Hi, one of our packaging machine builders wants a brushless servo motor for the small axes on his machines: film feeds, pushers and a few short lifts. He'd take about 3000 a year. The machines run two shifts and get splashed and bumped, so I want IP64 and 12,000 hours from the bearings. His fitters must be able to change a shaft seal or a connector on site, and a spare motor has to run without anyone setting up the commutation again. Price-wise this is the middle of the market: solid, but nothing fancy.

It has to give 0.6 N m at 6000 rpm all day in 40 C air, and 3 N m for up to two seconds. The shaft sees 225 N sideways at the middle of its free end and 43 N along it. On the lifts it must hold 2 N m with the power off, with no play you can feel. The film feeds need it to turn smoothly at low speed.

The machine side is fixed. There's a 50 mm j6 pilot, four M5 screws on a 70 mm circle put in from behind the flange, and a 10 k6 shaft end, 20 long, with a 3 mm key. The amplifier is the 230 V one he already uses: up to 8 A peak, a resolver input, a thermistor trip and a 24 V brake output. Power and signal cables have M23 plugs and come from behind, so the sockets must face rearward. Space is 75 mm wide, 120 mm high with the sockets, and 210 mm behind the mounting face. Some of these motors ride on a moving slide, so keep it under 2.8 kg.

# The design

## What the axes ask for

Rated power is 0.6 N m × 628 rad/s = 377 W. Peak torque is five times rated, so current and magnets are sized by the peak and cooling by the rated point.

The side load acts 10 mm in front of the mounting face. With bearing centres 14 and 115 mm behind it, the front bearing carries 225 × 125/101 = 278 N and the rear one 225 × 24/101 = 53 N. All stations below are millimetres behind that face.

## Frame and layout

The bolt circle sets the smallest frame and the mass sets the largest. From front to rear come the front shield, a housing with the stator, a rear shield, and a box with brake, resolver and sockets.

| Choice | Alternative | Why it loses |
|---|---|---|
| 65 mm square | 55 mm | 5.5 mm holes on a 70 circle reach 27.5 mm from centre: no wall left |
| | 75 mm, the limit | mass grows with the section: 2.5 × (75/65)² = 3.3 kg |
| Separate housing and rear box | one long tube | the brake gap would lie 40 mm down a bore, out of a gauge's reach |
| Permanent-magnet brake | spring-applied disc brake | its disc floats on a toothed hub, with play at rest and rubbing at speed |
| Two rotor cores set half a slot apart | skewed stator stack | liners, coils and wedges would have to go into slanted slots |

## Torque from a 58 × 50 mm stack

The stack has 18 slots, six poles and a 32 mm bore. At 0.6 N m the shear in the air gap is 2 × 0.6/(π × 0.032² × 0.05) = 7.5 kPa, modest for a motor cooled only by its skin. At peak it is 37 kPa.

Nine coils of 52 turns should give 31 V per 1000 rpm when cold and 0.46 N m per ampere when hot. That makes 186 V at 6000 rpm, under the amplifier's 230 V (the winding's drop under load has still to be worked out and added), and 3/0.46 = 6.5 A at peak.

Twelve magnets sit in shallow seats on two sintered cores. The seats lie 5° off the keyway and the second core is turned end for end. The poles then stand 10° apart, half the 20° slot pitch, which cancels the main cogging. At 6000 rpm a 5.3 g magnet pulls outward with 0.0053 × 0.014 × 628² = 29 N. A 0.2 mm glass bandage holds it at about 6 MPa and leaves 0.4 mm of running gap.

The housing is shrunk on with 0.09 mm. Heating it to 100 C loses 58 × 11e-6 × 80 = 0.05 mm, and tolerances can take 0.025 mm more, so some grip remains. A 2 mm pin backs it up.

## Shaft and bearings

The shaft is C45. Its highest bending stress is at the front bearing: 225 × 24/(π × 12³/32) = 32 MPa. Tripled for a sharp corner that is 96 MPa; C45 bears about 250 in rotating bending.

The front bearing is a 6001 and slides in its seat under a 50 N wave washer. The rear one, a 6000, is locked in the rear shield, so heat cannot shift the shaft at the brake. The washer's 50 N exceeds the 43 N thrust, but with the shaft down the rotor adds about 5 N and the spring's tolerance can use up the rest: a stronger washer is needed. With a catalogue rating of 5.1 kN, the front bearing lasts (5100/278)³ million turns, or 17,000 h at full speed. The rear one, with 0.56 × 53 + 2 × (50 + 43) = 216 N on 4.6 kN, lasts longer.

## Brake and resolver behind the rear bearing

The bought brake is 42 mm in diameter, holds 2.5 N m and needs a 0.2 mm gap. A shim sets that gap while the parts are clamped by the shaft nut and still in the open. At 2.5 N m the hub presses on its key with 500/(9.5 × 1.2) = 44 MPa.

The size 15 resolver sits in a web of the box, bored in one holding with the box's register. Magnet cores, brake hub and resolver rotor share one key line, so the stator needs only a trim to zero before three cleats clamp it.

## Mounting face and seals

Hollowed corners let the mounting screws in behind the flange. Between the flange and the tips of the tie screws there are 19.5 mm, so an M5 × 12 (17 mm with its head) goes straight in; an M5 × 16, at 21 mm, is too long for that.

Eight O-rings close the body joints and sockets, and a gasket fills the 0.4 mm seam in front of the box. The lip seal runs at π × 0.012 × 100 = 3.8 m/s on a ground but unhardened shaft. That saves a hardening step and costs seal life. Lip seals ask for at least 45 HRC, so the track must be hardened before release.

## Materials and processes at 3000 a year

| Piece | Material | Process | What it asks of the shape |
|---|---|---|---|
| Front and rear shield | aluminium A356 | gravity die cast, machined | 2° draft, cored pockets, stock where they are machined |
| Housing, rear box | aluminium 6063-T6 | extruded, sawn, bored | a constant section to cut from |
| Lid | aluminium A380 | pressure die cast to size | draft, cored countersinks |
| Connector plate | steel S235 | laser cut, tapped | flat |
| Armature guard | aluminium 6061-T6 | turned from tube | one holding |
| Box gasket | silicone | laser cut | flat, narrow webs |
| Slot liners, phase separators | PET laminate | steel-rule die | one fold at most |
| Slot wedges | PET | profile cut to length | constant section |
| Shaft | steel C45 | turned, milled, ground; hardening of the seal track to be added | all seats ground between centres, whose cones aren't in the model yet |
| Rotor cores | sintered steel | pressed, sintered, reamed | no undercuts |
| Balance rings | brass C260 | stamped, reamed | sheet thickness |
| Brake and resolver spacers | stainless 303 | turned, the resolver's keyway broached | simple rings |
| Resolver cleats | stainless 304 | laser cut | flat |

Stack, magnets, bearings, seals, brake, resolver and M23 sockets are bought.

## Leads

Phase and thermistor leads pass grommets in the rear shield. Resolver leads come forward through a notch in the web, and a thin tube keeps them off the spinning armature. These and the brake's leads end in four keyed plugs under the sockets, with slack to lift them out by 25 mm. The earth lead ends on the bare rear shield, and joint faces stay unpainted.

## Assembly and service

1. Wind and impregnate the stator, then drop it into the hot housing.
2. Fit the front shield, guide in the balanced rotor, press on the rear shield and tighten four M4 tie screws.
3. Fit brake, shim and resolver rotor, tighten the nut and gauge the gap.
4. Fit the box, zero and clamp the resolver, join the plugs, then screw down the sockets and lid.
5. Press in the shaft seal, then the drive key.

The seal therefore comes out from the front with the motor closed, once the key is removed. A socket comes off with its foot screws and plugs.

## Check against the brief

| Target | Verdict |
|---|---|
| 0.6 N m at 6000 rpm, 40 C air | to be tested; estimate 46 W lost, winding near 100 C; thermistors trip at 130 C |
| 3 N m for 2 s, under 8 A | to be tested; 6.5 A by calculation |
| Smooth at low speed | to be tested |
| Hold 2 N m unpowered | missed for the lifts: the brake is rated 2.5 N m, only 1.25 times the load, and brake tests on hanging axes usually ask for 1.3; the lifts need a brake that still holds 1.3 × 2 = 2.6 N m when hot, which may be larger and heavier. Its choice and its room have to be worked out: the leads lie only 0.3 mm outside the present one, so a wider brake needs new ways for them |
| No play at rest | to be tested; armature hangs on a flat spring |
| 225 N and 43 N on the shaft | 225 N met, 96 MPa at a notch against about 250; 43 N open until the washer is stronger |
| 12,000 h bearings | met by calculation, 17,000 h with the 50 N washer, to be reworked for the stronger one; grease life to be tested |
| IP64 | to be tested; the soft seal track is the weak spot and has to be hardened first |
| Bumps on the machine | to be tested; the sockets stand 40 mm proud |
| 75 wide, 120 high, 210 long | met: 65, 105.4 and 182 mm, without the cables' own plugs; these reach on from the sockets' mouths, about 173 mm back, probably past 210, and the buyer must say whether the 210 includes them |
| Under 2.8 kg | 2.5 kg estimated with the present brake, to be weighed with the stronger one |
| Pilot 50 j6 | met, with limits of +0.011 and -0.005; -0.007 would suit the lathe but miss the fit by 0.002 mm. The 0.016 mm between the limits may cost a finer last cut, but the front bearing's seat in the same shield is held within 0.013 |
| M5 screws, 10 k6 shaft end with key | met, with M5 × 12 screws and a ball-end key, held aslant past the housing's corner; the shaft end is 10.001 to 10.010 mm, 20 long, its key 3 wide |
| M23 sockets facing rearward | met, 5° and 2° off straight |
| Resolver, thermistors and 24 V brake to suit the amplifier | fitted; the match to be tested |
| Spare runs without new commutation | to be tested; every resolver is zeroed in assembly |
| Seal and sockets changed on site | met, with the motor off its machine for the seal |
| Mid-market price | not costed; parts and work have to be priced before release |

The model below still has the 2.5 N m brake. This holds up its release, because a lift could drop its load. The 50 N washer and the soft seal track in it must be changed before release too.

design.py (build123d, millimetres) builds the pieces and their assembly, and ends with product, the parts list, where each made piece names the folder of its shop programs. Its other words: bodies: what moves as one, the first standing still; joins: how the copies of a body hold; joints: a tree, each at 0 in the pose drawn; after: joints that move first; flexible: thin and springy; stops: copies that meet at the end of a range; cables: drawn only; order: each copy with the way it comes from, and how far; show: about six seconds of the product at work; bends: pressed aside as the other moves; part_of: the larger machine; in_place: wound, tied or threaded where it sits; yearly: how many are made in a year; spec: the ratings, loads, sizes and flows of such a product; drives: what moves each axis; tools: tool points with their payload; tolerances: datums, sizes and fits that matter, by piece. Part 1 of 2:

FILE: design.py
"""Brushless AC servo motor, 65 mm frame, with holding brake, resolver and two M23 receptacles."""
from collections import namedtuple
from math import atan2, copysign, cos, degrees, radians, sin, sqrt, tan

from build123d import *


# Pieces on the motor's axis are built along z, rearward from the mounting face, with y toward the receptacles.
# A name that ends in _Z is such a station.
SQUARE = 65
AXIS_HEIGHT = SQUARE / 2
LEAD = 0.5  # lead-in chamfer
EDGE = 0.3  # broken edge
DIAGONAL = 45
DRAFT, CAST_FILLET = 2, 1.5  # of faces that stay as cast

# Front shield. Mounting face: IM B5, pilot 50 j6, four M5 screws on a 70 circle
PILOT_D, PILOT_H = 50, 2.5
BOLT_CIRCLE, BOLT_HOLE = 70, 5.5
FLANGE_D, FLANGE_T = 84, 6.5
NECK_D, NECK_FILLET = 57.5, 1.5
SHOULDER_D, SHOULDER_Z, CONE_Z, COLLAR_Z = 74, 14, 26.5, 29.5
COVE_D, COVE_R = 35, 48  # hollow corners that let the mounting screws in
CORNER_D = 79.5
HUB_ROOM_D, SEAL_Z = 44, 1.5  # the pilot is hollow and the seal lies behind the shaft's shoulder, so a hub seats on the shaft alone
SEAL_D, SEAL_W = 22, 5
SHAFT_HOLE_D = 17
SPRING_Z = 8.5
HOLLOW_D, HOLLOW_Z = 55, 21  # room for the front winding head
CORED_R, CORED_W, CORED_SPAN, CORED_Z = 21.3, 6, 64, 9  # four cored pockets leave the bearing's boss on ribs

# Spigots of both shields, each with an O-ring
REGISTER_D, SPIGOT_L, SPIGOT_PLAY = 60, 5, 0.03
SPIGOT_D = REGISTER_D - SPIGOT_PLAY
CORD, GLAND_DEPTH, GLAND_W = 1.5, 1.15, 2  # each gland: 23% squeeze, 77% fill at most
GLAND_D = REGISTER_D - 2 * GLAND_DEPTH
DOWEL_D, DOWEL_L, DOWEL_SEAT, DOWEL_R, DOWEL_ANGLE = 2, 8, 5, 32.8, 53  # keep both shields, housing and box in line
REAR_DOWEL_L = 20  # from the housing through the rear shield into the box
DOWEL_HOLE, DOWEL_HOLE_DEPTH = 2.1, 4
TIE_THREAD, TIE_R, TIE_L = 4, 34, 90  # four tie screws clamp the housing between the shields

# Housing profile
HOUSING_Z, BOX_Z, REAR_Z = 33.5, 109, 182
GROOVE_PITCH, GROOVE_W, GROOVE_DEPTH = 30.3, 3.7, 3
REBATE_FROM, REBATE_DEPTH = 20.7, 2.5
PROFILE_BORE, PROFILE_FILLET = 56, 0.4

# Stator: 18 slots, 6 poles, 9 coils of 52 turns in star; 31 V per 1000 rpm cold, 0.46 N m per A hot
STATOR_D, STATOR_BORE, SHRINK_FIT = 58, 32, 0.09  # the housing loses 0.05 of its grip at 100 C
STACK_Z, STACK_L = 44, 50  # electrical steel M270-35A: 12 W of iron loss at 6000 rpm
SLOTS, POLES = 18, 6
SLOT_PITCH = 360 / SLOTS
FIRST_SLOT = 6  # degrees from x
TOOTH_W, SLOT_MOUTH, SLOT_TOP, SLOT_FLOOR = 2.8, 1.8, 17, 25  # pear-shaped slots between parallel teeth
KEYWAY_R, KEYWAY_W, STATOR_PIN_L = 28.55, 2.2, 20  # a pin, mostly in the stack and partly in the housing, takes the torque when hot
KEYWAY_ANGLE = FIRST_SLOT + SLOT_PITCH / 2
FILM_T = 0.25  # liners and phase separators: polyester fleece laminate DMD, class F
LINER_OVER, RESIN = 2.5, 0.02  # the resin fills the play round liners and wedges
WEDGE_T, WEDGE_BEND, WEDGE_DEPTH = 0.5, 0.6, 2.8  # the cupped wedge laps the liner by its depth, which is the creepage from wire to tooth
COIL_SPAN = 360 / POLES
HEAD_GAP, HEAD_H, HEAD_TAPE_T = 3, 11, 0.2
HEAD_BORE_R, HEAD_R = 17.6, 25.4  # each coil's head crosses from the outer lane of this ring to the inner
SEPARATOR_R, SEPARATOR_W, LANE_GAP = 21.2, 11.5, 0.4  # a flat separator lies between the lanes wherever two heads overlap
PTC_ANGLE, PTC_SIZE = 6, (1.5, 3.4, 6)  # a bead, from its coil's first slot

# Rotor
AIR_GAP, BANDAGE_T = 0.4, 0.2
MAGNET_D = STATOR_BORE - 2 * (AIR_GAP + BANDAGE_T)
MAGNET_W, MAGNET_PLAY, MAGNET_END_PLAY = 12.5, 0.1, 0.3  # each drops in between a balance ring and the ribs of the other core
CORE_D, CORE_AF, CORE_L, CORE_BORE, CORE_FIT = 29.4, 25.4, 25, 14, 0.03  # over the ribs, across the magnet seats
MAGNET_L = CORE_L - MAGNET_END_PLAY
SKEW = SLOT_PITCH / 2  # against cogging: the seats lie half of it off the keyway, and the second core is turned end for end
RING_T = 3.04  # stock brass sheet

# Bearings (bore, outside, width, over the inner ring)
FRONT_BEARING, FRONT_BEARING_Z = (12, 28, 8, 17.1), 10
REAR_BEARING, REAR_BEARING_Z = (10, 26, 8, 15.1), 111
BALL_D = 4.76
JOURNAL_FIT = 0.005  # k5, for sealed bearings with C3 clearance
FLOATING_SEAT_D = FRONT_BEARING[1] + 0.015  # G6: the front bearing slides under the wave washer; the rear seat is H6
CIRCLIP_D, CIRCLIP_T, CIRCLIP_GROOVE_W = 27.2, 1.2, 1.3  # groove to DIN 472
BEARING_SHIM = (19, 25.9, 0.3)  # picked from 0.1 to 0.5 to take out the end play, which would close the brake's gap
CIRCLIP_Z = REAR_BEARING_Z - BEARING_SHIM[2] - CIRCLIP_T
WAVE_WASHER, WAVE_PRELOAD = (21, 27, 0.3), 0.2  # squeezed by 1.0, of which only 0.2 is drawn

# Shaft. End: ISO 775 short series, 10 k6 x 20, key DIN 6885 A, end thread DIN 332 M3
END_D, END_FIT, END_L = 10, 0.005, 20
TIP_Z = -END_L  # the shoulder lies in the mounting face, as IEC 60072 has it
END_THREAD, END_THREAD_L = 3, 9
COLLAR_D, BACK_D = 16, 13
HUB_BORE, SLIDE_PLAY = 10, 0.03
NUT_THREAD, NUT_PITCH, TAIL_Z, TAIL_CHAMFER = 8, 1, 175.5, 0.7
RELIEF_D, RELIEF_W = 6.4, 2.5
# Keys to DIN 6885 A (width, length), all in one line, so that magnets and resolver stand at the same angle in every motor
KEY_ANGLE = -90
DRIVE_KEY, DRIVE_KEY_Z, DRIVE_KEY_DEPTH = (3, 12), TIP_Z + 9, 1.8
ROTOR_KEY, ROTOR_KEY_Z, ROTOR_KEY_DEPTH = (5, 56), 73, 3  # its nose guides each core before the press fit grips
BRAKE_KEY, BRAKE_KEY_Z, BRAKE_KEY_DEPTH = (3, 22), 150, 1.8  # under both the brake's hub and the resolver's rotor
KEYWAY_PLAY, KEYWAY_FILLET = 0.1, 0.4  # the key clocks the sintered cores without wedging them open; their press fit drives
ROTOR_KEYWAY, BRAKE_KEYWAY = (ROTOR_KEY[0] + KEYWAY_PLAY, 9.3), (BRAKE_KEY[0], 6.4)  # in the hubs: width, reach from the axis
LOOSE_KEYWAY = (BRAKE_KEY[0] + 0.2, BRAKE_KEYWAY[1])  # shim and spacer slip over the key

# Rear shield
HUB_Z, HUB_D, RECESS_D, RECESS_Z, WALL_Z, BRAKE_Z = 107.5, 34, 54.6, 116, 117, 124
RIM_D, EAR_D, EAR_T = 60.8, 7.4, 7
WIDE_EAR_ANGLE = 51  # one ear is widened so far, to take the dowel
ABUTMENT_D = 22
REAR_GLAND_Z = 122
WAY_R, WAY_W, GROMMET_T, GROMMET_LIP, GROMMET_SEAT_W = 24.3, 5, 0.8, 0.5, 6.3  # slots for the leads
PHASE_WAY, PTC_WAY = (30, 44), (132, 140)
EARTH_ANGLE, EARTH_R = 75, 24.7
LUG_T, LUG_BARREL, LUG_BARREL_D, LUG_WIRE_H = 0.8, (4.5, 9), 2.8, 1.6
LOCK_WASHER = (3.2, 7, 0.5)  # DIN 137 M3, pressed flat

# Brake: permanent magnet, 24 V, 2.5 N m
BRAKE_D, BRAKE_BORE, FIELD_L, BRAKE_EAR_W, BRAKE_EAR_T = 42, 18, 18, 6.6, 3
BRAKE_SCREW_R, BRAKE_SCREW_ANGLE = 24.5, 105
ARMATURE_Z, ARMATURE_T, BRAKE_STROKE, LEAF_T = BRAKE_Z + FIELD_L, 3, 0.2, 0.3
BRAKE_HUB_D, BRAKE_HUB_Z, BRAKE_END_Z = 16, 135, 150
SHIM_T = 0.2  # picked to set the stroke
SPACER_D, SPACER_BORE = 14, 10.1
OUTLET, OUTLET_AT = (4.5, 6, 8), (5.1, 21.3, 137)  # potted lead outlet
GUARD_BORE, GUARD_D, GUARD_Z = 43.2, 45, 141.5  # a tube that keeps the leads off the turning armature

# Rear box
FULL_CORNER_Z, BEVEL_Z, BEVEL = 116.5, 160, 6
SEAM, GASKET_T = 0.4, 0.5  # the box seats on the rear shield; a soft gasket in the seam keeps the tie screws dry
BOX_FACE_Z = BOX_Z + SEAM
CHAMBER_D, WEB_Z, WEB_BORE, REAR_ROOM_D = 57, 149, 33, 56
GUARD_SEAT_D, GUARD_SEAT_Z = GUARD_D + 0.05, 151
RIM_POCKET_D, EAR_POCKET_D, EAR_POCKET_Z = 61.4, 7.8, 120.3
BOX_SCREWS, BOX_SCREW_R, BOX_SCREW_L, BOX_SCREW_HOLE = 3, 25, 50, 3.6  # 1 clear of the guard, and outside the two sectors where leads lie
LEAD_HOLE_D, LEAD_HOLE_DEPTH = 17, 15.5  # under each receptacle
WEB_WAY, WEB_WAY_ANGLE = (27.6, 17, 5), 124  # three notches (reach, width, corner), the first for the resolver's leads

# Resolver, size 15
RESOLVER_Z, RESOLVER_D, RESOLVER_L, RESOLVER_BORE = 153, 36.83, 16, 9.52
RESOLVER_RIM, RESOLVER_GROOVE_W, RESOLVER_GROOVE_D, RESOLVER_GAP_D = 1.98, 2.36, 34.29, 21
RESOLVER_SEAT_D = 36.86
WEB_REAR_Z = RESOLVER_Z + RESOLVER_L - RESOLVER_RIM - RESOLVER_GROOVE_W  # level with the flank of the clamp groove
NUT_Z = RESOLVER_Z + RESOLVER_L
CLEAT, CLEAT_FILLET, CLEAT_R, CLEAT_ANGLES = (8.2, 8, 1.9), 1.5, 21.5, (45, 165, 285)  # clear of the box screws' heads
CLEAT_RELIEF, CLEAT_RELIEF_DEPTH = (24.3, 10, 3.5), 0.3  # each cleat rocks on its heel until its toe grips

# Lid, let into the rear face
LID_POCKET, LID_FILLET, LID_T, LID_PLAY = 61, 7, 3, 0.4
LID_Z = REAR_Z - LID_T
LID_SPIGOT_L, LID_SPIGOT_WALL, LID_GLAND_D, LID_SCREW_R = 2, 2.5, REAR_ROOM_D + 2 * GLAND_W, 34

# Connector plate and receptacles
PLATE, PLATE_T, PLATE_FILLET, PLATE_Z = (62, 29.5), 3.42, 3.5, 134.2
PLATE_SCREWS = (56, 23.5)
SOCKET_GLAND = (19, 19 + 2 * GLAND_W)  # O-rings under and over the plate; its screw holes lie outside them
SOCKET_PITCH = 26.5
FOOT, FOOT_T, FOOT_FILLET, FOOT_SCREWS = 25, 3.1, 3, 19.8
SWIVEL_D, SWIVEL_H, STEM_D = 23.2, 7, 22.6
JOURNAL_D, JOURNAL_L, PEG_D, PEG_L, PEG_R = 20, 4.5, 1.6, 2.5, 10.2
BARREL_D, BARREL_H, BARREL_L = 25, 24, 23.5
HEEL, HEEL_R = 12.2, 13.5  # the elbow's closed end: its distance from the swivel axis, its radius in plan
SPINE_W, SPINE_H, SPINE_L = 10, 13, 22
SCALLOP_D, SCALLOP_RIM_D, SCALLOP_RIM_H = 7, 9.2, 0.6  # the driver's way to the rear foot screws
FLUTE_W, FLUTE_DEPTH, FLUTE_PITCH, FLUTE_END = 2.4, 0.6, 38, 21.3  # three along each side of the barrel, up to its plain collar
CAP_L, CAP_DROP = 3, 3  # the wiring cap reaches so far past the swivel axis and below the barrel's axis
CHANNEL = (11.4, 15)
THREAD_D, PLAIN_D, MOUTH_AT = 23, 21.4, 38.7  # M23 x 1
SLEEVE_AT, SLEEVE_D, SLEEVE_BORE, SLEEVE_COLLAR_AT = 18, 20.5, 19, 25.5
INSERT_L, PIN_TIP_AT, EARTH_TIP_AT, CODING_KEY = 9, 36, 37.5, (2, 2)  # the earth pin mates first
POWER_SWIVEL, SIGNAL_SWIVEL = 5, 2

# Keyed plugs between the motor's leads and the receptacles' pigtails. They stand on their leads in the stems, proud of the plate
# Ways, pitch, width, thickness, length of plug, length of socket, overlap, rearward of the stem's axis, height of the plug's foot over the motor's axis
Plug = namedtuple("Plug", "ways pitch width thick plug_l socket_l overlap behind foot")
PHASE_PLUG = Plug(4, 3, 12.7, 4.4, 17, 14, 6, 2.4, 25.5)
BRAKE_PLUG = Plug(2, 1.25, 4.3, 4, 7, 5, 3, -4.5, 34)
RESOLVER_PLUG = Plug(6, 1.25, 9.3, 4, 7, 5, 3, 3, 34)
SENSOR_PLUG = BRAKE_PLUG._replace(behind=-2)
PLUG_WALL, PLUG_GRIP = 0.5, 0.04

# Screws: thread -> pitch, clearance hole. Tightened to 2 N m (M4), 1 (M3), 0.6 (M2.5), 0.3 (cleats) and 4 (shaft nut)
PITCH = {2.5: 0.45, 3: 0.5, 4: 0.7}
CLEAR = {2.5: 2.9, 3: 3.4, 4: 4.5}
CAP_HEAD = {2.5: (4.5, 2, 1.4), 3: (5.5, 2.5, 1.6), 4: (7, 3, 2.2)}  # ISO 4762: head, key, depth of the socket
PLATE_THREAD, LID_THREAD, CLEAT_THREAD = 6, 8, 4.9

MIN_Z = (Align.CENTER, Align.CENTER, Align.MIN)
MAX_Z = (Align.CENTER, Align.CENTER, Align.MAX)


def polar(r, angle):
    return r * cos(radians(angle)), r * sin(radians(angle))


def circle_of(r, count, first=0):
    return [polar(r, first + k * 360 / count) for k in range(count)]


def corners_of(w, h):
    return [(sx * w / 2, sy * h / 2) for sx, sy in ((1, 1), (-1, 1), (-1, -1), (1, -1))]


TIE_SPOTS = circle_of(TIE_R, 4, DIAGONAL)
BOLT_SPOTS = circle_of(BOLT_CIRCLE / 2, 4, DIAGONAL)
COVE_SPOTS = circle_of(COVE_R, 4, DIAGONAL)
BOX_SCREW_SPOTS = circle_of(BOX_SCREW_R, BOX_SCREWS, 90)
BRAKE_SCREW_SPOTS = circle_of(BRAKE_SCREW_R, 3, BRAKE_SCREW_ANGLE)
CLEAT_SPOTS = [polar(CLEAT_R, angle) for angle in CLEAT_ANGLES]
LID_SCREW_SPOTS = circle_of(LID_SCREW_R, 4, DIAGONAL)
DOWEL_SPOT = polar(DOWEL_R, DOWEL_ANGLE)
EARTH_SPOT = polar(EARTH_R, EARTH_ANGLE)
SOCKET_SPOTS = [(SOCKET_PITCH / 2, 0), (-SOCKET_PITCH / 2, 0)]
FOOT_SPOTS = corners_of(FOOT_SCREWS, FOOT_SCREWS)
FOOT_SCREW_SPOTS = [(x + dx, dy) for x, _ in SOCKET_SPOTS for dx, dy in FOOT_SPOTS]
PLATE_SCREW_SPOTS = corners_of(*PLATE_SCREWS)
POWER_PINS = dict(zip((1, 2, "PE", 4, 5, 6), [polar(5, angle) for angle in range(150, -210, -60)]))  # M23 size 1 insert, 5 + PE
LIVE_PINS = [spot for pin, spot in POWER_PINS.items() if pin != "PE"]
SIGNAL_PINS = circle_of(5.25, 9, 90) + circle_of(2, 3, 90)


# ---------------------------------------------------------------- features that several pieces share

def turned(outline, mode=Mode.ADD):
    """Revolves a closed outline of (diameter, z) about z."""
    with BuildSketch(Plane.XZ, mode=Mode.PRIVATE) as half:
        Polygon(*[(d / 2, z) for d, z in outline], align=None)
    return revolve(half.sketch, Axis.Z, mode=mode)


def ring(bore, outside, z, length, lead=0, edge=0, mode=Mode.ADD):
    """A ring from z on, with chamfers at its bore (lead) and its outside (edge)."""
    end = z + length
    outline = [(bore, z + lead), (bore + 2 * lead, z), (outside - 2 * edge, z), (outside, z + edge),
               (outside, end - edge), (outside - 2 * edge, end), (bore + 2 * lead, end), (bore, end - lead)]
    return turned(list(dict.fromkeys(outline)), mode)


def drill_depth(thread, length):
    return length + 3 * PITCH[thread]


def tapped_hole(thread, length):
    """A blind tapped hole from z = 0 downward, with its tap drill's run-out and point."""
    core, depth = thread - PITCH[thread], drill_depth(thread, length)
    with BuildPart(mode=Mode.PRIVATE) as hole:
        turned([(0, 0), (thread, 0), (thread, -length), (core, -length), (core, -depth), (0, -depth - 0.3 * core)])
    return hole.part


def dowel_hole(d, z, depth):
    """A blind hole at the dowel's spot from z, rearward if depth is positive."""
    with BuildPart(mode=Mode.PRIVATE) as hole:
        turned([(0, z), (d, z), (d, z + depth), (0, z + depth + copysign(0.3 * d, depth))])
    return Pos(DOWEL_SPOT) * hole.part


def arc_slot(r, angles, width):
    with BuildSketch(mode=Mode.PRIVATE) as slot:
        with BuildLine(mode=Mode.PRIVATE) as middle:
            CenterArc((0, 0), r, angles[0], angles[1] - angles[0])
        SlotArc(middle.wire(), width)
    return slot.sketch


def keyway(angle, way):
    """A round-ended notch about the stator's pin that opens outward (way 1) or inward (-1)."""
    with BuildSketch(mode=Mode.PRIVATE) as notch:
        with Locations(polar(KEYWAY_R + way * KEYWAY_W / 2, angle)):
            SlotCenterToCenter(KEYWAY_W, KEYWAY_W, rotation=angle)
    return notch.sketch


def hub_keyway(width, reach, z, length, angle=0):
    """Cuts a keyway toward +x, or at an angle to it."""
    with BuildSketch(Plane.XY.offset(z), mode=Mode.PRIVATE) as slot:
        Rectangle(reach, width, rotation=angle, align=(Align.MIN, Align.CENTER))
    extrude(slot.sketch, length, mode=Mode.SUBTRACT)


def gland(z):
    """Outline of an O-ring groove about z in a spigot, from its front edge."""
    return [(SPIGOT_D, z - GLAND_W / 2), (GLAND_D, z - GLAND_W / 2), (GLAND_D, z + GLAND_W / 2), (SPIGOT_D, z + GLAND_W / 2)]


# ---------------------------------------------------------------- body

FRONT_END_Z = HOUSING_Z + SPIGOT_L
FRONT_GLAND_Z = HOUSING_Z + SPIGOT_L / 2
MIDDLE_GLAND_Z = BOX_Z - SPIGOT_L / 2
SEAL_SEAT = [(HUB_ROOM_D + 2 * EDGE, -PILOT_H), (HUB_ROOM_D, EDGE - PILOT_H), (HUB_ROOM_D, SEAL_Z), (SEAL_D + 2 * LEAD, SEAL_Z), (SEAL_D, SEAL_Z + LEAD),
             (SEAL_D, SEAL_Z + SEAL_W), (SHAFT_HOLE_D, SEAL_Z + SEAL_W)]
FRONT_BORES = [(HOLLOW_D + 2 * EDGE, FRONT_END_Z), (HOLLOW_D, FRONT_END_Z - EDGE), (HOLLOW_D, HOLLOW_Z + 3), (HOLLOW_D - 6, HOLLOW_Z),
               (FLOATING_SEAT_D + 2 * LEAD, HOLLOW_Z), (FLOATING_SEAT_D, HOLLOW_Z - LEAD), (FLOATING_SEAT_D, SPRING_Z), (SHAFT_HOLE_D, SPRING_Z)]


def cored_pockets(z):
    """What the die's core leaves free round the front bearing's boss, from z forward; a rib stands on each diagonal."""
    with BuildPart(mode=Mode.PRIVATE) as pockets:
        with BuildSketch(Plane.XY.offset(z)):
            with PolarLocations(0, 4):
                add(arc_slot(CORED_R, (-CORED_SPAN / 2, CORED_SPAN / 2), CORED_W + 2 * (z - HOLLOW_Z) * tan(radians(DRAFT))))
        extrude(amount=CORED_Z - z, taper=DRAFT)
        fillet(pockets.edges().group_by(Axis.Z)[0], CAST_FILLET)
    return pockets.part


def make_front_shield():
    with BuildPart() as shield:
        turned([(PILOT_D - 2 * LEAD, -PILOT_H), (PILOT_D, LEAD - PILOT_H), (PILOT_D, 0), (FLANGE_D, 0), (FLANGE_D, FLANGE_T),
                (NECK_D, FLANGE_T), (NECK_D, SHOULDER_Z), (SHOULDER_D, SHOULDER_Z), (SHOULDER_D, CONE_Z), (CORNER_D, COLLAR_Z),
                (CORNER_D, HOUSING_Z), (SPIGOT_D, HOUSING_Z), *gland(FRONT_GLAND_Z), (SPIGOT_D, FRONT_END_Z - LEAD),
                (SPIGOT_D - 2 * LEAD, FRONT_END_Z), *FRONT_BORES, *SEAL_SEAT[::-1]])
        fillet([e for e in shield.edges().filter_by(GeomType.CIRCLE) if abs(e.radius - NECK_D / 2) < 0.01], NECK_FILLET)
        Box(SQUARE, SQUARE, 2 * REAR_Z, mode=Mode.INTERSECT)
        add(cored_pockets(HOLLOW_Z), mode=Mode.SUBTRACT)
        with Locations(*[(x, y, CONE_Z) for x, y in COVE_SPOTS]):
            Cylinder(COVE_D / 2, CONE_Z - SHOULDER_Z + 1, align=MAX_Z, mode=Mode.SUBTRACT)
        with Locations(*BOLT_SPOTS):
            Cylinder(BOLT_HOLE / 2, FLANGE_T, align=MIN_Z, mode=Mode.SUBTRACT)
        with Locations(*[(x, y, HOUSING_Z) for x, y in TIE_SPOTS]):  # tapped
            Cylinder(TIE_THREAD / 2, HOUSING_Z - CONE_Z, align=MAX_Z, mode=Mode.SUBTRACT)
        add(dowel_hole(DOWEL_HOLE, HOUSING_Z, -DOWEL_HOLE_DEPTH), mode=Mode.SUBTRACT)
    return shield.part


def housing_profile():
    """The extruded section: round corners, two grooves a face, rebated sides, bore with keyway, and tie screw holes."""
    with BuildSketch(mode=Mode.PRIVATE) as profile:
        Rectangle(SQUARE, SQUARE)
        Circle(CORNER_D / 2, mode=Mode.INTERSECT)
        with PolarLocations(SQUARE / 2, 4):
            with GridLocations(0, GROOVE_PITCH, 1, 2):
                RectangleRounded(2 * GROOVE_DEPTH, GROOVE_W, PROFILE_FILLET, mode=Mode.SUBTRACT)
        with GridLocations(SQUARE, SQUARE, 2, 2):
            RectangleRounded(2 * REBATE_DEPTH, SQUARE - 2 * REBATE_FROM, PROFILE_FILLET, mode=Mode.SUBTRACT)
        Circle(PROFILE_BORE / 2, mode=Mode.SUBTRACT)
        add(keyway(KEYWAY_ANGLE, -1), mode=Mode.SUBTRACT)
        with Locations(*TIE_SPOTS):
            Circle(CLEAR[TIE_THREAD] / 2, mode=Mode.SUBTRACT)
    return profile.sketch


REGISTER_L = SPIGOT_L + 0.5
HOUSING_FRONT_BORES = [(REGISTER_D + 2 * LEAD, HOUSING_Z), (REGISTER_D, HOUSING_Z + 2 * LEAD), (REGISTER_D, HOUSING_Z + REGISTER_L),
                       (PROFILE_BORE, HOUSING_Z + REGISTER_L)]
HOUSING_REAR_BORES = [(REGISTER_D + 2 * LEAD, BOX_Z), (REGISTER_D, BOX_Z - 2 * LEAD), (REGISTER_D, BOX_Z - REGISTER_L),
                      (STATOR_D, BOX_Z - REGISTER_L - 2), (STATOR_D, STACK_Z), (PROFILE_BORE, STACK_Z)]


def bored(outline):
    """Takes away all that lies inside an open outline of (diameter, z)."""
    return turned([(0, outline[0][1]), *outline, (0, outline[-1][1])], Mode.SUBTRACT)


def make_housing():
    with BuildPart() as housing:
        extrude(Plane.XY.offset(HOUSING_Z) * housing_profile(), BOX_Z - HOUSING_Z)
        bored(HOUSING_FRONT_BORES)
        bored(HOUSING_REAR_BORES)
        add([dowel_hole(DOWEL_D, HOUSING_Z, DOWEL_SEAT + 1), dowel_hole(DOWEL_D, BOX_Z, -DOWEL_SEAT - 1)], mode=Mode.SUBTRACT)
    return housing.part


SHIELD_Z = BOX_Z - SPIGOT_L
ABUTMENT_Z = REAR_BEARING_Z + REAR_BEARING[2]
EAR_FILLET = 3.5
SHIELD_BORES = [(HUB_D + 3, SHIELD_Z), (HUB_D + 3, HUB_Z), (REAR_BEARING[1] + 2 * LEAD, HUB_Z),
                (REAR_BEARING[1], HUB_Z + LEAD), (REAR_BEARING[1], ABUTMENT_Z), (ABUTMENT_D, ABUTMENT_Z), (ABUTMENT_D, BRAKE_Z)]


def eared_disc(d, ear, root):
    """A disc with an ear round each tie screw; the one at the dowel is wider, so it fits one way only."""
    half, ears = ear / 2, [(DIAGONAL, WIDE_EAR_ANGLE), *[(DIAGONAL + k * 90,) * 2 for k in (1, 2, 3)]]
    root_at = sqrt((d / 2 + root) ** 2 - (half + root) ** 2)  # along an ear, where its root radius begins
    spread = degrees(atan2(half + root, root_at))

    def flank(along, side, angle):
        return Vector(along, side * half).rotate(Axis.Z, angle)

    with BuildSketch(mode=Mode.PRIVATE) as disc:
        with BuildLine():
            for (first, last), (following, _) in zip(ears, ears[1:] + ears[:1]):
                RadiusArc(polar(d / 2, first - spread), flank(root_at, -1, first), root)
                Line(flank(root_at, -1, first), flank(TIE_R, -1, first))
                CenterArc(polar(TIE_R, first), half, first - 90, 90)
                if last > first:
                    CenterArc((0, 0), TIE_R + half, first, last - first)
                CenterArc(polar(TIE_R, last), half, last, 90)
                Line(flank(TIE_R, 1, last), flank(root_at, 1, last))
                RadiusArc(flank(root_at, 1, last), polar(d / 2, last + spread), root)
                RadiusArc(polar(d / 2, last + spread), polar(d / 2, following - spread), -d / 2)
        make_face()
    return disc.sketch


def cored_recess(z):
    """The room round the rear bearing's hub as it is cast, from z on."""
    mouth, floor = [2 * (station - SHIELD_Z) * tan(radians(DRAFT)) for station in (z, RECESS_Z)]
    with BuildPart(mode=Mode.PRIVATE) as recess:
        turned([(HUB_D + mouth, z), (RECESS_D - mouth, z), (RECESS_D - floor, RECESS_Z), (HUB_D + floor, RECESS_Z)])
        fillet(recess.edges().group_by(Axis.Z)[-1], CAST_FILLET)
    return recess.part


def make_rear_shield():
    with BuildPart() as shield:
        turned([(0, SHIELD_Z), (SPIGOT_D - 2 * LEAD, SHIELD_Z), (SPIGOT_D, SHIELD_Z + LEAD), *gland(MIDDLE_GLAND_Z), *gland(REAR_GLAND_Z),
                (SPIGOT_D, BRAKE_Z - LEAD), (SPIGOT_D - 2 * LEAD, BRAKE_Z), (0, BRAKE_Z)])
        extrude(Plane.XY.offset(BOX_Z) * eared_disc(RIM_D, EAR_D, EAR_FILLET), EAR_T)
        bored(SHIELD_BORES)
        ring(REAR_BEARING[1] - 1, CIRCLIP_D, CIRCLIP_Z, CIRCLIP_GROOVE_W, mode=Mode.SUBTRACT)
        add(cored_recess(SHIELD_Z), mode=Mode.SUBTRACT)
        with BuildSketch(Plane.XY.offset(SHIELD_Z)):
            add([arc_slot(WAY_R, way, GROMMET_SEAT_W) for way in (PHASE_WAY, PTC_WAY)])
        extrude(amount=WALL_Z - SHIELD_Z, mode=Mode.SUBTRACT)
        with BuildSketch(Plane.XY.offset(BOX_Z)):
            with Locations(*TIE_SPOTS):
                Circle(CLEAR[TIE_THREAD] / 2)
            with Locations(DOWEL_SPOT):
                Circle(DOWEL_HOLE / 2)
            with Locations(*BOX_SCREW_SPOTS, *BRAKE_SCREW_SPOTS, EARTH_SPOT):
                Circle(3 / 2)
            add(arc_slot(WAY_R, PHASE_WAY, WAY_W))
            add(arc_slot(WAY_R, PTC_WAY, WAY_W))
        extrude(amount=BRAKE_Z - BOX_Z, mode=Mode.SUBTRACT)
    return shield.part


FULL_D = SQUARE * sqrt(2)
BEVEL_R = (SQUARE - BEVEL) / sqrt(2)
BOX_FRONT_BORES = [(REGISTER_D + 2 * LEAD, EAR_POCKET_Z), (REGISTER_D, EAR_POCKET_Z + 2 * LEAD), (REGISTER_D, BRAKE_Z), (CHAMBER_D, BRAKE_Z),
                   (CHAMBER_D, WEB_Z), (GUARD_SEAT_D + 2 * EDGE, WEB_Z), (GUARD_SEAT_D, WEB_Z + EDGE), (GUARD_SEAT_D, GUARD_SEAT_Z),
                   (WEB_BORE, GUARD_SEAT_Z), (WEB_BORE, RESOLVER_Z)]
BOX_REAR_BORES = [(LID_GLAND_D, REAR_Z), (LID_GLAND_D, LID_Z - GLAND_DEPTH), (REAR_ROOM_D, LID_Z - GLAND_DEPTH), (REAR_ROOM_D, WEB_REAR_Z),
                  (RESOLVER_SEAT_D + 2 * EDGE, WEB_REAR_Z), (RESOLVER_SEAT_D, WEB_REAR_Z - EDGE), (RESOLVER_SEAT_D, RESOLVER_Z), (WEB_BORE, RESOLVER_Z)]
BOX_TOP = Plane((0, SQUARE / 2, PLATE_Z), x_dir=(1, 0, 0), z_dir=(0, 1, 0))


def web_notch(angle, reach, width, corner):
    with BuildSketch(mode=Mode.PRIVATE) as notch:
        RectangleRounded(reach, width, corner, rotation=angle, align=(Align.MIN, Align.CENTER))
    return notch.sketch


def box_profile():
    """The extruded section: bevelled lower corners, and the web's bore with its three notches."""
    with BuildSketch(mode=Mode.PRIVATE) as profile:
        Rectangle(SQUARE, SQUARE)
        chamfer(profile.vertices().group_by(Axis.Y)[0], BEVEL)
        Circle(WEB_BORE / 2, mode=Mode.SUBTRACT)
        with PolarLocations(0, 3):
            add(web_notch(WEB_WAY_ANGLE, *WEB_WAY), mode=Mode.SUBTRACT)
        fillet([v for v in profile.vertices() if abs(Vector(v).length - WEB_BORE / 2) < 0.01 and v.Y != 0], PROFILE_FILLET)
    return profile.sketch


def ear_pocket():
    return eared_disc(RIM_POCKET_D, EAR_POCKET_D, EAR_FILLET)


def make_box_gasket():
    """Squeezed by a fifth between housing and box; the rear shield's rim and ears locate it."""
    with BuildPart() as gasket:
        with BuildSketch():
            Rectangle(SQUARE, SQUARE)
            Circle(CORNER_D / 2, mode=Mode.INTERSECT)
            add(ear_pocket(), mode=Mode.SUBTRACT)
        extrude(amount=GASKET_T)
    return gasket.part


def make_rear_box():
    with BuildPart() as box:
        extrude(Plane.XY.offset(BOX_FACE_Z) * box_profile(), REAR_Z - BOX_FACE_Z)
        turned([(CORNER_D, BOX_FACE_Z), (2 * FULL_D - CORNER_D, BOX_FACE_Z), (2 * FULL_D - CORNER_D, 2 * FULL_CORNER_Z - BOX_FACE_Z)], Mode.SUBTRACT)
        with BuildSketch(*[Plane.XZ.rotated((0, 0, angle)) for angle in (DIAGONAL, 180 - DIAGONAL)]):
            Polygon((BEVEL_R, REAR_Z), (BEVEL_R, BEVEL_Z), (BEVEL_R + BEVEL, BEVEL_Z - BEVEL), (BEVEL_R + BEVEL, REAR_Z), align=None)
        extrude(amount=BEVEL, both=True, mode=Mode.SUBTRACT)
        bored(BOX_FRONT_BORES)
        bored(BOX_REAR_BORES)
        extrude(Plane.XY.offset(BOX_FACE_Z) * ear_pocket(), EAR_POCKET_Z - BOX_FACE_Z, mode=Mode.SUBTRACT)
        chamfer(box.faces().sort_by(Axis.Z)[0].inner_wires()[0].edges(), EDGE)
        add(dowel_hole(DOWEL_HOLE, EAR_POCKET_Z, DOWEL_SEAT), mode=Mode.SUBTRACT)
        with BuildSketch(Plane.XY.offset(WEB_Z)):
            with Locations(*BOX_SCREW_SPOTS):
                Circle(BOX_SCREW_HOLE / 2)
        extrude(amount=WEB_REAR_Z - WEB_Z, mode=Mode.SUBTRACT)
        with BuildSketch(Plane.XY.offset(WEB_REAR_Z)):
            add([web_notch(angle, *CLEAT_RELIEF) for angle in CLEAT_ANGLES])
        extrude(amount=-CLEAT_RELIEF_DEPTH, mode=Mode.SUBTRACT)
        with Locations(*[(x, y, WEB_REAR_Z) for x, y in CLEAT_SPOTS]):
            add(tapped_hole(3, CLEAT_THREAD), mode=Mode.SUBTRACT)
        with BuildSketch(Plane.XY.offset(LID_Z)):
            RectangleRounded(LID_POCKET, LID_POCKET, LID_FILLET)
        extrude(amount=LID_T, mode=Mode.SUBTRACT)
        with Locations(*[(x, y, LID_Z) for x, y in LID_SCREW_SPOTS]):
            add(tapped_hole(3, LID_THREAD), mode=Mode.SUBTRACT)
        with BuildSketch(BOX_TOP):
            with Locations(*SOCKET_SPOTS):
                Circle(LEAD_HOLE_D / 2)
        extrude(amount=-LEAD_HOLE_DEPTH, mode=Mode.SUBTRACT)
        with BuildSketch(BOX_TOP):
            with Locations(*SOCKET_SPOTS):
                Circle(SOCKET_GLAND[1] / 2)
                Circle(SOCKET_GLAND[0] / 2, mode=Mode.SUBTRACT)
        extrude(amount=-GLAND_DEPTH, mode=Mode.SUBTRACT)
        with Locations(BOX_TOP):
            with Locations(*PLATE_SCREW_SPOTS):
                add(tapped_hole(2.5, PLATE_THREAD), mode=Mode.SUBTRACT)
    return box.part


COUNTERSINK_D, SUNK_HEAD_D = 6.8, 6.72  # ISO 10642 M3
LID_SPIGOT_D = REAR_ROOM_D - LID_PLAY


def make_lid():
    """Die cast to size: a plate with a ring that centres it and backs the O-ring."""
    lean, tip_z = 2 * LID_SPIGOT_L * tan(radians(2 * DRAFT)), LID_Z - LID_SPIGOT_L
    bore = LID_SPIGOT_D - 2 * LID_SPIGOT_WALL
    with BuildPart() as lid:
        with BuildSketch(Plane.XY.offset(REAR_Z)):
            RectangleRounded(LID_POCKET - LID_PLAY, LID_POCKET - LID_PLAY, LID_FILLET)
        extrude(amount=-LID_T, taper=DRAFT)
        turned([(bore, LID_Z), (LID_SPIGOT_D, LID_Z), (LID_SPIGOT_D - lean, tip_z), (bore + lean, tip_z)])
        fillet(lid.edges().group_by(Axis.Z)[0], LEAD)
        fillet([e for e in lid.edges().filter_by(GeomType.CIRCLE) if abs(e.radius - bore / 2) < 0.01], 2 * LEAD)
        with Locations(*[(x, y, REAR_Z) for x, y in LID_SCREW_SPOTS]):
            CounterSinkHole(CLEAR[3] / 2, COUNTERSINK_D / 2, LID_T, 90)
    return lid.part


def make_connector_plate():
    with BuildPart() as plate:
        with BuildSketch():
            RectangleRounded(*PLATE, PLATE_FILLET)
            with Locations(*SOCKET_SPOTS):
                Circle(LEAD_HOLE_D / 2, mode=Mode.SUBTRACT)
            with Locations(*FOOT_SCREW_SPOTS):
                Circle(2.5 / 2, mode=Mode.SUBTRACT)
            with Locations(*PLATE_SCREW_SPOTS):
                Circle(CLEAR[2.5] / 2, mode=Mode.SUBTRACT)
        extrude(amount=PLATE_T)
    return plate.part


# ---------------------------------------------------------------- stator

STACK_END_Z = STACK_Z + STACK_L
HEAD_END_Z = STACK_END_Z + HEAD_H
LINER_Z, LINER_L = STACK_Z - LINER_OVER, STACK_L + 2 * LINER_OVER
LINING = FILM_T + RESIN
INNER_LANE_R, PTC_R = (HEAD_BORE_R + SEPARATOR_R) / 2, (SEPARATOR_R + HEAD_R) / 2
FLANK = radians(SLOT_PITCH / 2)
FLOOR_CENTRE = (SLOT_FLOOR + TOOTH_W / 2) / (1 + sin(FLANK))  # of the round floor, which runs into both flanks


def slot_flank(x, inset=0):
    """A point of the slot on +x, so far from the tooth."""
    return x, x * tan(FLANK) - (TOOTH_W / 2 + inset) / cos(FLANK)


def mirrored(point):
    return point[0], -point[1]


def slot_line(top, inset=0):
    """Down one flank of the slot on +x, round its floor and back up the other."""
    radius = SLOT_FLOOR - FLOOR_CENTRE - inset
    start, foot = slot_flank(top, inset), slot_flank(FLOOR_CENTRE - radius * sin(FLANK), inset)
    with BuildLine(mode=Mode.PRIVATE) as line:
        Line(mirrored(start), mirrored(foot))
        ThreePointArc(mirrored(foot), (SLOT_FLOOR - inset, 0), foot)
        Line(foot, start)
    return line.wire()


def slot_section(top, inset=0):
    with BuildSketch(mode=Mode.PRIVATE) as section:
        with BuildLine():
            add(slot_line(top, inset))
            Line(slot_flank(top, inset), mirrored(slot_flank(top, inset)))
        make_face()
    return section.sketch


def make_stator_stack():
    """The bonded sheets as one solid"""
    with BuildPart() as stack:
        with BuildSketch():
            Circle((STATOR_D + SHRINK_FIT) / 2)
            Circle(STATOR_BORE / 2, mode=Mode.SUBTRACT)
            with PolarLocations(0, SLOTS):
                add(slot_section(SLOT_TOP), mode=Mode.SUBTRACT)
            with PolarLocations(SLOT_TOP, SLOTS):
                Rectangle(4, SLOT_MOUTH, mode=Mode.SUBTRACT)
            add(keyway(SLOT_PITCH / 2, 1), mode=Mode.SUBTRACT)
        extrude(amount=STACK_L)
    return stack.part


def liner_line():
    """The middle of the film, which takes a single fold."""
    return slot_line(SLOT_TOP + 3 * RESIN, RESIN + FILM_T / 2)


def make_slot_liner():
    with BuildPart() as liner:
        with BuildSketch():
            trace(liner_line(), FILM_T)
        extrude(amount=LINER_L, dir=(0, 0, 1))
    return liner.part


def wedge_profile():
    inset = LINING + RESIN + WEDGE_T / 2
    tip, corner = slot_flank(SLOT_TOP + WEDGE_DEPTH, inset), slot_flank(SLOT_TOP + RESIN + WEDGE_T / 2, inset)
    with BuildSketch(mode=Mode.PRIVATE) as profile:
        with BuildLine():
            FilletPolyline(mirrored(tip), mirrored(corner), corner, tip, radius=WEDGE_BEND)
        trace(line_width=WEDGE_T)
    return profile.sketch


def make_slot_wedge():
    with BuildPart() as wedge:
        extrude(wedge_profile(), LINER_L, dir=(0, 0, 1))
    return wedge.part


SEPARATOR = (SEPARATOR_W, HEAD_H - HEAD_GAP)
SEPARATOR_ANGLE = COIL_SPAN / 2 + SLOT_PITCH  # from a coil's first slot to the middle of its inner lane


def make_phase_separator():
    with BuildPart() as separator:
        with BuildSketch():
            RectangleRounded(*SEPARATOR, LEAD)
        extrude(amount=FILM_T)
    return separator.part


def copper_section():
    """What liner and wedge leave of the slot on +x."""
    lap_end, inset = SLOT_TOP + WEDGE_DEPTH + 4 * RESIN, LINING + RESIN + WEDGE_T
    neck = [slot_flank(SLOT_TOP + RESIN + WEDGE_T, inset), slot_flank(lap_end, inset)]
    with BuildSketch(mode=Mode.PRIVATE) as copper:
        Polygon(*map(mirrored, neck), *neck[::-1], align=None)
        fillet(copper.vertices().group_by(Axis.X)[0], WEDGE_BEND - WEDGE_T / 2)
        add(slot_section(lap_end, LINING))
    return copper.sketch


def head_plan():
    """A coil's head seen along the axis. It leaves one slot in the outer lane, behind a separator, and enters the other in the inner, before the next."""
    middle, reach, gap = COIL_SPAN / 2, SEPARATOR_W / 2, LANE_GAP / 2
    before = [Vector(SEPARATOR_R - gap, y).rotate(Axis.Z, SEPARATOR_ANGLE) for y in (-reach, reach - LEAD)]
    behind = [Vector(SEPARATOR_R + gap, y).rotate(Axis.Z, SEPARATOR_ANGLE - 2 * SLOT_PITCH) for y in (reach, LEAD - reach)]
    with BuildSketch(mode=Mode.PRIVATE) as plan:
        with BuildLine():
            outer = RadiusArc(polar(HEAD_R, -6.5), polar(HEAD_R, middle - 1), -HEAD_R)
            inner = RadiusArc(polar(HEAD_BORE_R, COIL_SPAN + 5.5), polar(HEAD_BORE_R, middle + 1), HEAD_BORE_R)
            Polyline(outer @ 1, *before, inner @ 0)
            Polyline(inner @ 1, *behind, outer @ 0)
        make_face()
    return plan.sketch


def make_coil():
    """The room that 52 turns of 0.5 wire fill; the single turns are left out"""
    middle = Plane.XY.offset(STACK_Z + STACK_L / 2)
    with BuildPart() as coil:
        extrude(Plane.XY.offset(STACK_END_Z + HEAD_GAP) * head_plan(), HEAD_H - HEAD_GAP, dir=(0, 0, 1))
        fillet(coil.edges().group_by(Axis.Z)[-1], 1)
        mirror(about=middle)
        with BuildSketch(middle) as sides:
            with PolarLocations(0, 2, angular_range=2 * COIL_SPAN):
                add(copper_section())
        extrude(amount=LINER_L / 2, both=True)
        with BuildSketch(middle):
            add(sides.sketch_local)
            add(head_plan(), mode=Mode.INTERSECT)
        extrude(amount=STACK_L / 2 + HEAD_GAP, both=True)
    return coil.part


def make_thermistor():
    with BuildPart() as thermistor:
        Box(*PTC_SIZE, align=MAX_Z)
        fillet(thermistor.edges().filter_by(Axis.Z), 0.7)
    return thermistor.part


def make_sensor_coil():
    """The same coil, with the turns of its rear head parted round a thermistor bead."""
    with BuildPart() as coil:
        add(make_coil())
        with Locations(Rot(Z=PTC_ANGLE) * Pos(PTC_R, 0, HEAD_END_Z)):
            add(make_thermistor(), mode=Mode.SUBTRACT)
    return coil.part


def make_head_tape():
    return plain_ring(2 * HEAD_R, 2 * (HEAD_R + HEAD_TAPE_T), HEAD_H - HEAD_GAP)


def make_lead_grommet(way):
    """Lines a slot in the rear shield, with a lip on each side. Sold straight, it bends to the slot."""
    with BuildPart() as grommet:
        extrude(arc_slot(WAY_R, way, WAY_W + 0.1), BRAKE_Z - WALL_Z, dir=(0, 0, 1))
        for z in (-GROMMET_T, BRAKE_Z - WALL_Z):
            extrude(Pos(Z=z) * arc_slot(WAY_R, way, WAY_W + 2 * GROMMET_LIP), GROMMET_T, dir=(0, 0, 1))
        extrude(arc_slot(WAY_R, way, WAY_W - 2 * GROMMET_T), BRAKE_Z - WALL_Z + GROMMET_T, both=True, mode=Mode.SUBTRACT)
    return grommet.part


def make_earth_lug():
    """Ring tongue for M3 with its crimp barrel toward -y."""
    start, end = LUG_BARREL
    with BuildPart() as lug:
        with BuildSketch():
            Circle(3)
            Rectangle(LUG_BARREL_D + 0.4, end, align=(Align.CENTER, Align.MAX))
            Circle(1.6, mode=Mode.SUBTRACT)
        extrude(amount=LUG_T)
        with BuildSketch(Plane.XZ.offset(start)):
            with Locations((0, LUG_WIRE_H)):
                Circle(LUG_BARREL_D / 2)
                Circle(0.7, mode=Mode.SUBTRACT)
        extrude(amount=end - start)
    return lug.part


# ---------------------------------------------------------------- rotor

ROTOR_Z, ROTOR_END_Z = STACK_Z - RING_T, STACK_Z + 2 * CORE_L + RING_T
RELIEF_Z = NUT_Z - LEAD - RELIEF_W
# Steps of the shaft from its drive end: diameter, station at which the step ends
SHAFT_STEPS = [(END_D + END_FIT, 0), (FRONT_BEARING[0] + JOURNAL_FIT, FRONT_BEARING_Z + FRONT_BEARING[2]), (COLLAR_D, ROTOR_Z),
               (CORE_BORE + CORE_FIT, ROTOR_END_Z + LEAD), (BACK_D, REAR_BEARING_Z), (REAR_BEARING[0] + JOURNAL_FIT, ABUTMENT_Z),
               (HUB_BORE - SLIDE_PLAY, RESOLVER_Z - LEAD), (RESOLVER_BORE - SLIDE_PLAY, RELIEF_Z), (NUT_THREAD, TAIL_Z)]


def shaft_outline():
    """A high step has a shoulder with a lead-in; a low one is all lead-in."""
    outline = [(END_D - 2 * LEAD, TIP_Z), (END_D + END_FIT, TIP_Z + LEAD)]
    for (d, z), (next_d, _) in zip(SHAFT_STEPS, SHAFT_STEPS[1:]):
        if next_d - d > 1:
            outline += [(d, z), (next_d - 2 * EDGE, z), (next_d, z + LEAD)]
        elif d - next_d > 1:
            outline += [(d, z - LEAD), (d - 2 * EDGE, z), (next_d, z)]
        else:
            outline += [(d, z - LEAD), (next_d, z)]
    return outline + [(NUT_THREAD, TAIL_Z - TAIL_CHAMFER), (NUT_THREAD - 2 * TAIL_CHAMFER, TAIL_Z)]


def key_floor(shaft_d, depth, z):
    """The floor of a keyseat on the underside of the shaft."""
    return Plane((*polar(shaft_d / 2 - depth, KEY_ANGLE), z), x_dir=(0, 0, 1), z_dir=(*polar(1, KEY_ANGLE), 0))


DRIVE_SEAT = key_floor(END_D, DRIVE_KEY_DEPTH, DRIVE_KEY_Z)
ROTOR_SEAT = key_floor(CORE_BORE, ROTOR_KEY_DEPTH, ROTOR_KEY_Z)
BRAKE_SEAT = key_floor(HUB_BORE, BRAKE_KEY_DEPTH, BRAKE_KEY_Z)


def make_shaft():
    with BuildPart() as shaft:
        turned([(0, TIP_Z), *shaft_outline(), (0, TAIL_Z)])
        ring(RELIEF_D, NUT_THREAD + 1, RELIEF_Z, RELIEF_W, mode=Mode.SUBTRACT)
        for seat, (width, length) in ((DRIVE_SEAT, DRIVE_KEY), (ROTOR_SEAT, ROTOR_KEY), (BRAKE_SEAT, BRAKE_KEY)):
            with BuildSketch(seat):
                SlotOverall(length, width)
            extrude(amount=width, mode=Mode.SUBTRACT)
        with Locations(Location((0, 0, TIP_Z), (180, 0, 0))):
            add(tapped_hole(END_THREAD, END_THREAD_L), mode=Mode.SUBTRACT)
    return shaft.part


def make_key(width, length):
    with BuildPart() as key:
        with BuildSketch():
            SlotOverall(length, width)
        extrude(amount=width)
        chamfer(key.edges().filter_by(Plane.XY), 0.15)
    return key.part


def make_rotor_core():
    """Six shallow seats; the ribs between them keep the magnets in place."""
    with BuildPart() as core:
        ring(CORE_BORE, CORE_D, 0, CORE_L, lead=LEAD)
        with PolarLocations(CORE_AF / 2, POLES, SKEW / 2):
            Box(CORE_D - CORE_AF, MAGNET_W + MAGNET_PLAY, CORE_L, align=(Align.MIN, Align.CENTER, Align.MIN), mode=Mode.SUBTRACT)
        hub_keyway(*ROTOR_KEYWAY, 0, CORE_L)
        fillet(core.edges(Select.LAST).filter_by(Axis.Z).group_by(Axis.X)[-1], KEYWAY_FILLET)
    return core.part


def make_magnet():
    """Bread-loaf magnet on a seat at +x."""
    with BuildPart() as magnet:
        with BuildSketch():
            Circle(MAGNET_D / 2)
            with Locations((CORE_AF, 0)):
                Rectangle(CORE_AF, MAGNET_W, mode=Mode.INTERSECT)
        extrude(amount=MAGNET_L)
    return magnet.part


def plain_ring(bore, outside, length, lead=0, edge=0):
    with BuildPart() as part:
        ring(bore, outside, 0, length, lead, edge)
    return part.part


def keyed_ring(bore, outside, length, slot, lead=0, edge=0):
    with BuildPart() as part:
        ring(bore, outside, 0, length, lead, edge)
        hub_keyway(*slot, 0, length)
    return part.part


def make_balance_ring():
    return keyed_ring(CORE_BORE, MAGNET_D, RING_T, ROTOR_KEYWAY, EDGE)


def make_bandage():
    return plain_ring(MAGNET_D, MAGNET_D + 2 * BANDAGE_T, ROTOR_END_Z - ROTOR_Z - 2 * LEAD)


BRAKE_SPACER_L = BRAKE_HUB_Z - SHIM_T - ABUTMENT_Z
RESOLVER_SPACER_L = RESOLVER_Z - BRAKE_END_Z

def make_brake_spacer():
    return plain_ring(SPACER_BORE, SPACER_D, BRAKE_SPACER_L, EDGE, EDGE)


def make_resolver_spacer():
    return keyed_ring(SPACER_BORE, BRAKE_HUB_D, RESOLVER_SPACER_L, LOOSE_KEYWAY, EDGE, EDGE)


def make_brake_shim():
    return keyed_ring(HUB_BORE, BRAKE_HUB_D, SHIM_T, LOOSE_KEYWAY)


# ---------------------------------------------------------------- brake and resolver

BRAKE_FLANGE_Z = ARMATURE_Z + ARMATURE_T + BRAKE_STROKE + LEAF_T


def make_brake_field():
    with BuildPart() as field:
        ring(BRAKE_BORE, BRAKE_D, BRAKE_Z, FIELD_L)
        ring(BRAKE_BORE, ABUTMENT_D - SLIDE_PLAY, BRAKE_Z - 2, 3, edge=EDGE)  # pilot
        ring(26, 35, ARMATURE_Z - LEAD, LEAD, mode=Mode.SUBTRACT)  # between the inner and outer pole
        with BuildSketch(Plane.XY.offset(BRAKE_Z)):
            with PolarLocations(BRAKE_SCREW_R - 3, 3, BRAKE_SCREW_ANGLE):
                SlotCenterToCenter(6, BRAKE_EAR_W)
            with Locations(*BRAKE_SCREW_SPOTS):
                Circle(CLEAR[3] / 2, mode=Mode.SUBTRACT)
        extrude(amount=BRAKE_EAR_T)
        with Locations(OUTLET_AT):
            Box(*OUTLET)
    return field.part


def make_brake_armature():
    return plain_ring(BRAKE_HUB_D + 0.1, BRAKE_D, ARMATURE_T, edge=EDGE)


def make_brake_hub():
    with BuildPart() as hub:
        ring(HUB_BORE, BRAKE_HUB_D, BRAKE_HUB_Z, BRAKE_END_Z - BRAKE_HUB_Z, EDGE, EDGE)
        ring(BRAKE_HUB_D, BRAKE_D - 4, BRAKE_FLANGE_Z, ARMATURE_T, edge=EDGE)
        hub_keyway(*BRAKE_KEYWAY, BRAKE_HUB_Z, BRAKE_END_Z - BRAKE_HUB_Z, KEY_ANGLE)
    return hub.part


def wave_ring(bore, outside, thickness, height, waves=3):
    """A strip ring that rises and falls between z = 0 and height."""
    rise = (height - thickness) / 2

    def rim(d, lift):
        return Edge.make_spline([Vector(*polar(d / 2, a), lift + rise * (1 - cos(radians(waves * a)))) for a in range(0, 360, 15)],
                                periodic=True, parameters=list(range(25)))

    rims = [rim(bore, 0), rim(outside, 0), rim(outside, thickness), rim(bore, thickness)]
    with BuildPart() as strip:
        add(Solid(Shell([Face.make_surface_from_curves(a, b) for a, b in zip(rims, rims[1:] + rims[:1])])))
    return strip.part


def make_brake_spring():
    return wave_ring(26, BRAKE_D - 5, LEAF_T, LEAF_T + BRAKE_STROKE)


def make_armature_guard():
    return plain_ring(GUARD_BORE, GUARD_D, GUARD_SEAT_Z - GUARD_Z)


def make_resolver_stator():
    with BuildPart() as stator:
        ring(RESOLVER_GAP_D, RESOLVER_D, 0, RESOLVER_L, edge=0.2)
        for z in (RESOLVER_RIM, RESOLVER_L - RESOLVER_RIM - RESOLVER_GROOVE_W):
            ring(RESOLVER_GROOVE_D, RESOLVER_D + 1, z, RESOLVER_GROOVE_W, mode=Mode.SUBTRACT)
    return stator.part


def make_resolver_rotor():
    return keyed_ring(RESOLVER_BORE, RESOLVER_GAP_D - 2 * AIR_GAP, RESOLVER_L, BRAKE_KEYWAY, LEAD, EDGE)


def make_resolver_cleat():
    with BuildPart() as cleat:
        with BuildSketch():
            RectangleRounded(*CLEAT[:2], CLEAT_FILLET)
            Circle(CLEAR[3] / 2, mode=Mode.SUBTRACT)
        extrude(amount=CLEAT[2])
    return cleat.part


# ---------------------------------------------------------------- receptacles: the foot on z = 0, the mouth toward -y

BARREL = Plane.XZ.shift_origin((0, 0, BARREL_H))


def make_foot():
    with BuildPart() as foot:
        with BuildSketch():
            RectangleRounded(FOOT, FOOT, FOOT_FILLET)
        extrude(amount=FOOT_T)
        fillet(foot.edges().group_by(Axis.Z)[-1], EDGE)
        ring(LEAD_HOLE_D, SWIVEL_D, 0, SWIVEL_H, edge=LEAD)
        ring(*SOCKET_GLAND, 0, GLAND_DEPTH, mode=Mode.SUBTRACT)
        with Locations((0, 0, SWIVEL_H)):
            CounterBoreHole(LEAD_HOLE_D / 2, JOURNAL_D / 2, JOURNAL_L)
        with Locations(*FOOT_SPOTS):
            Hole(CLEAR[2.5] / 2)
    return foot.part


def elbow_half(cap):
    """The die-cast elbow, parted into its wiring cap and the rest."""
    with BuildPart(mode=Mode.PRIVATE) as rims:
        with Locations(*FOOT_SPOTS[2:]):
            Cylinder(SCALLOP_RIM_D / 2, 2 * BARREL_H, align=MIN_Z)
        with Locations(Pos(Z=SCALLOP_RIM_H) * BARREL.location):
            Cylinder(BARREL_D / 2 + SCALLOP_RIM_H, BARREL_L, align=MIN_Z, rotation=(0, 0, 90), mode=Mode.INTERSECT)
        split(bisect_by=Plane.XY.offset(BARREL_H - CAP_DROP))
    with BuildPart(mode=Mode.PRIVATE) as cap_room:
        with Locations((0, -CAP_L, BARREL_H - CAP_DROP)):
            Box(FOOT + 5, FOOT, FOOT, align=(Align.CENTER, Align.MIN, Align.MIN))
        with Locations(*[(*polar(PEG_R, angle), BARREL_H - CAP_DROP) for angle in (30, 90, 150)]):
            Cylinder(PEG_D / 2, PEG_L, align=MAX_Z)
    with BuildPart() as elbow:
        with BuildSketch(BARREL.offset(-HEEL_R)):
            Circle(BARREL_D / 2)
        extrude(amount=BARREL_L + HEEL_R)
        fillet(elbow.edges().group_by(Axis.Y)[0], 1)
        with BuildSketch(BARREL.offset(-HEEL_R)):
            for side in (-1, 1):
                with PolarLocations(BARREL_D / 2, 3, 90 + side * FLUTE_PITCH, side * 3 * FLUTE_PITCH):
                    Rectangle(2 * FLUTE_DEPTH, FLUTE_W)
        extrude(amount=FLUTE_END + HEEL_R, mode=Mode.SUBTRACT)
        with BuildSketch(BARREL.offset(-HEEL_R)):
            RectangleRounded(SPINE_W, SPINE_H, 0.4, align=(Align.CENTER, Align.MIN))
        extrude(amount=SPINE_L + HEEL_R)
        with BuildSketch():
            with Locations((0, HEEL - BARREL_L - HEEL_R)):
                SlotCenterToCenter(2 * BARREL_L, 2 * HEEL_R, rotation=90)
        extrude(amount=2 * BARREL_H, mode=Mode.INTERSECT)
        ring(LEAD_HOLE_D, STEM_D, SWIVEL_H, BARREL_H - SWIVEL_H, edge=EDGE)
        ring(LEAD_HOLE_D, JOURNAL_D, SWIVEL_H - JOURNAL_L, JOURNAL_L)
        add(rims.part)
        with Locations(*FOOT_SPOTS[2:]):
            Hole(SCALLOP_D / 2)
        with BuildSketch(Plane.XY.offset(BARREL_H + SPINE_H)):  # mark on the spine, over the coding key
            with Locations((0, 5.5 - SPINE_L)):
                Rectangle(4, 0.6)
            with Locations((-2, 5 - SPINE_L), (2, 5 - SPINE_L)):
                Rectangle(0.6, 2)
        extrude(amount=-EDGE, mode=Mode.SUBTRACT)
        Cylinder(LEAD_HOLE_D / 2, BARREL_H + CHANNEL[1] / 2, align=MIN_Z, mode=Mode.SUBTRACT)
        with Locations(BARREL):
            Box(*CHANNEL, BARREL_L, align=MIN_Z, mode=Mode.SUBTRACT)
        with Locations(BARREL.offset(SLEEVE_AT)):
            Cylinder(SLEEVE_D / 2, BARREL_L, align=MIN_Z, mode=Mode.SUBTRACT)
        add(cap_room.part, mode=Mode.INTERSECT if cap else Mode.SUBTRACT)
    return elbow.part


def make_elbow():
    return elbow_half(cap=False)


def make_elbow_cap():
    return elbow_half(cap=True)


def threaded_sleeve(start, end):
    with BuildPart() as sleeve:
        turned([(SLEEVE_BORE, SLEEVE_AT), (SLEEVE_D, SLEEVE_AT), (SLEEVE_D, SLEEVE_COLLAR_AT), (PLAIN_D, SLEEVE_COLLAR_AT),
                (PLAIN_D, start), (THREAD_D, start + LEAD), (THREAD_D, end - LEAD), (PLAIN_D, end),
                (PLAIN_D, MOUTH_AT - EDGE), (PLAIN_D - 2 * EDGE, MOUTH_AT), (SLEEVE_BORE + 2 * EDGE, MOUTH_AT), (SLEEVE_BORE, MOUTH_AT - EDGE)])
        with Locations((0, SLEEVE_BORE / 2 - LEAD, SLEEVE_AT)):
            Box(*CODING_KEY, PIN_TIP_AT - SLEEVE_AT, align=MIN_Z)
    return sleeve.part


POWER_THREAD, SIGNAL_THREAD = (25.8, 32.8), (30, 38)  # from, to


def make_power_sleeve():
    return threaded_sleeve(*POWER_THREAD)


def make_signal_sleeve():
    return threaded_sleeve(*SIGNAL_THREAD)


POWER_CONTACT, SIGNAL_CONTACT = (2, 2.6), (1, 1.4)  # pin, crimp barrel


def make_insert(spots, contact):
    with BuildPart() as insert:
        with BuildSketch(Plane.XY.offset(SLEEVE_AT)):
            Circle(SLEEVE_BORE / 2)
            with Locations(*spots):
                Circle(contact[1] / 2, mode=Mode.SUBTRACT)
            with Locations((0, SLEEVE_BORE / 2 - LEAD)):
                Rectangle(*CODING_KEY, mode=Mode.SUBTRACT)
        extrude(amount=INSERT_L)
    return insert.part
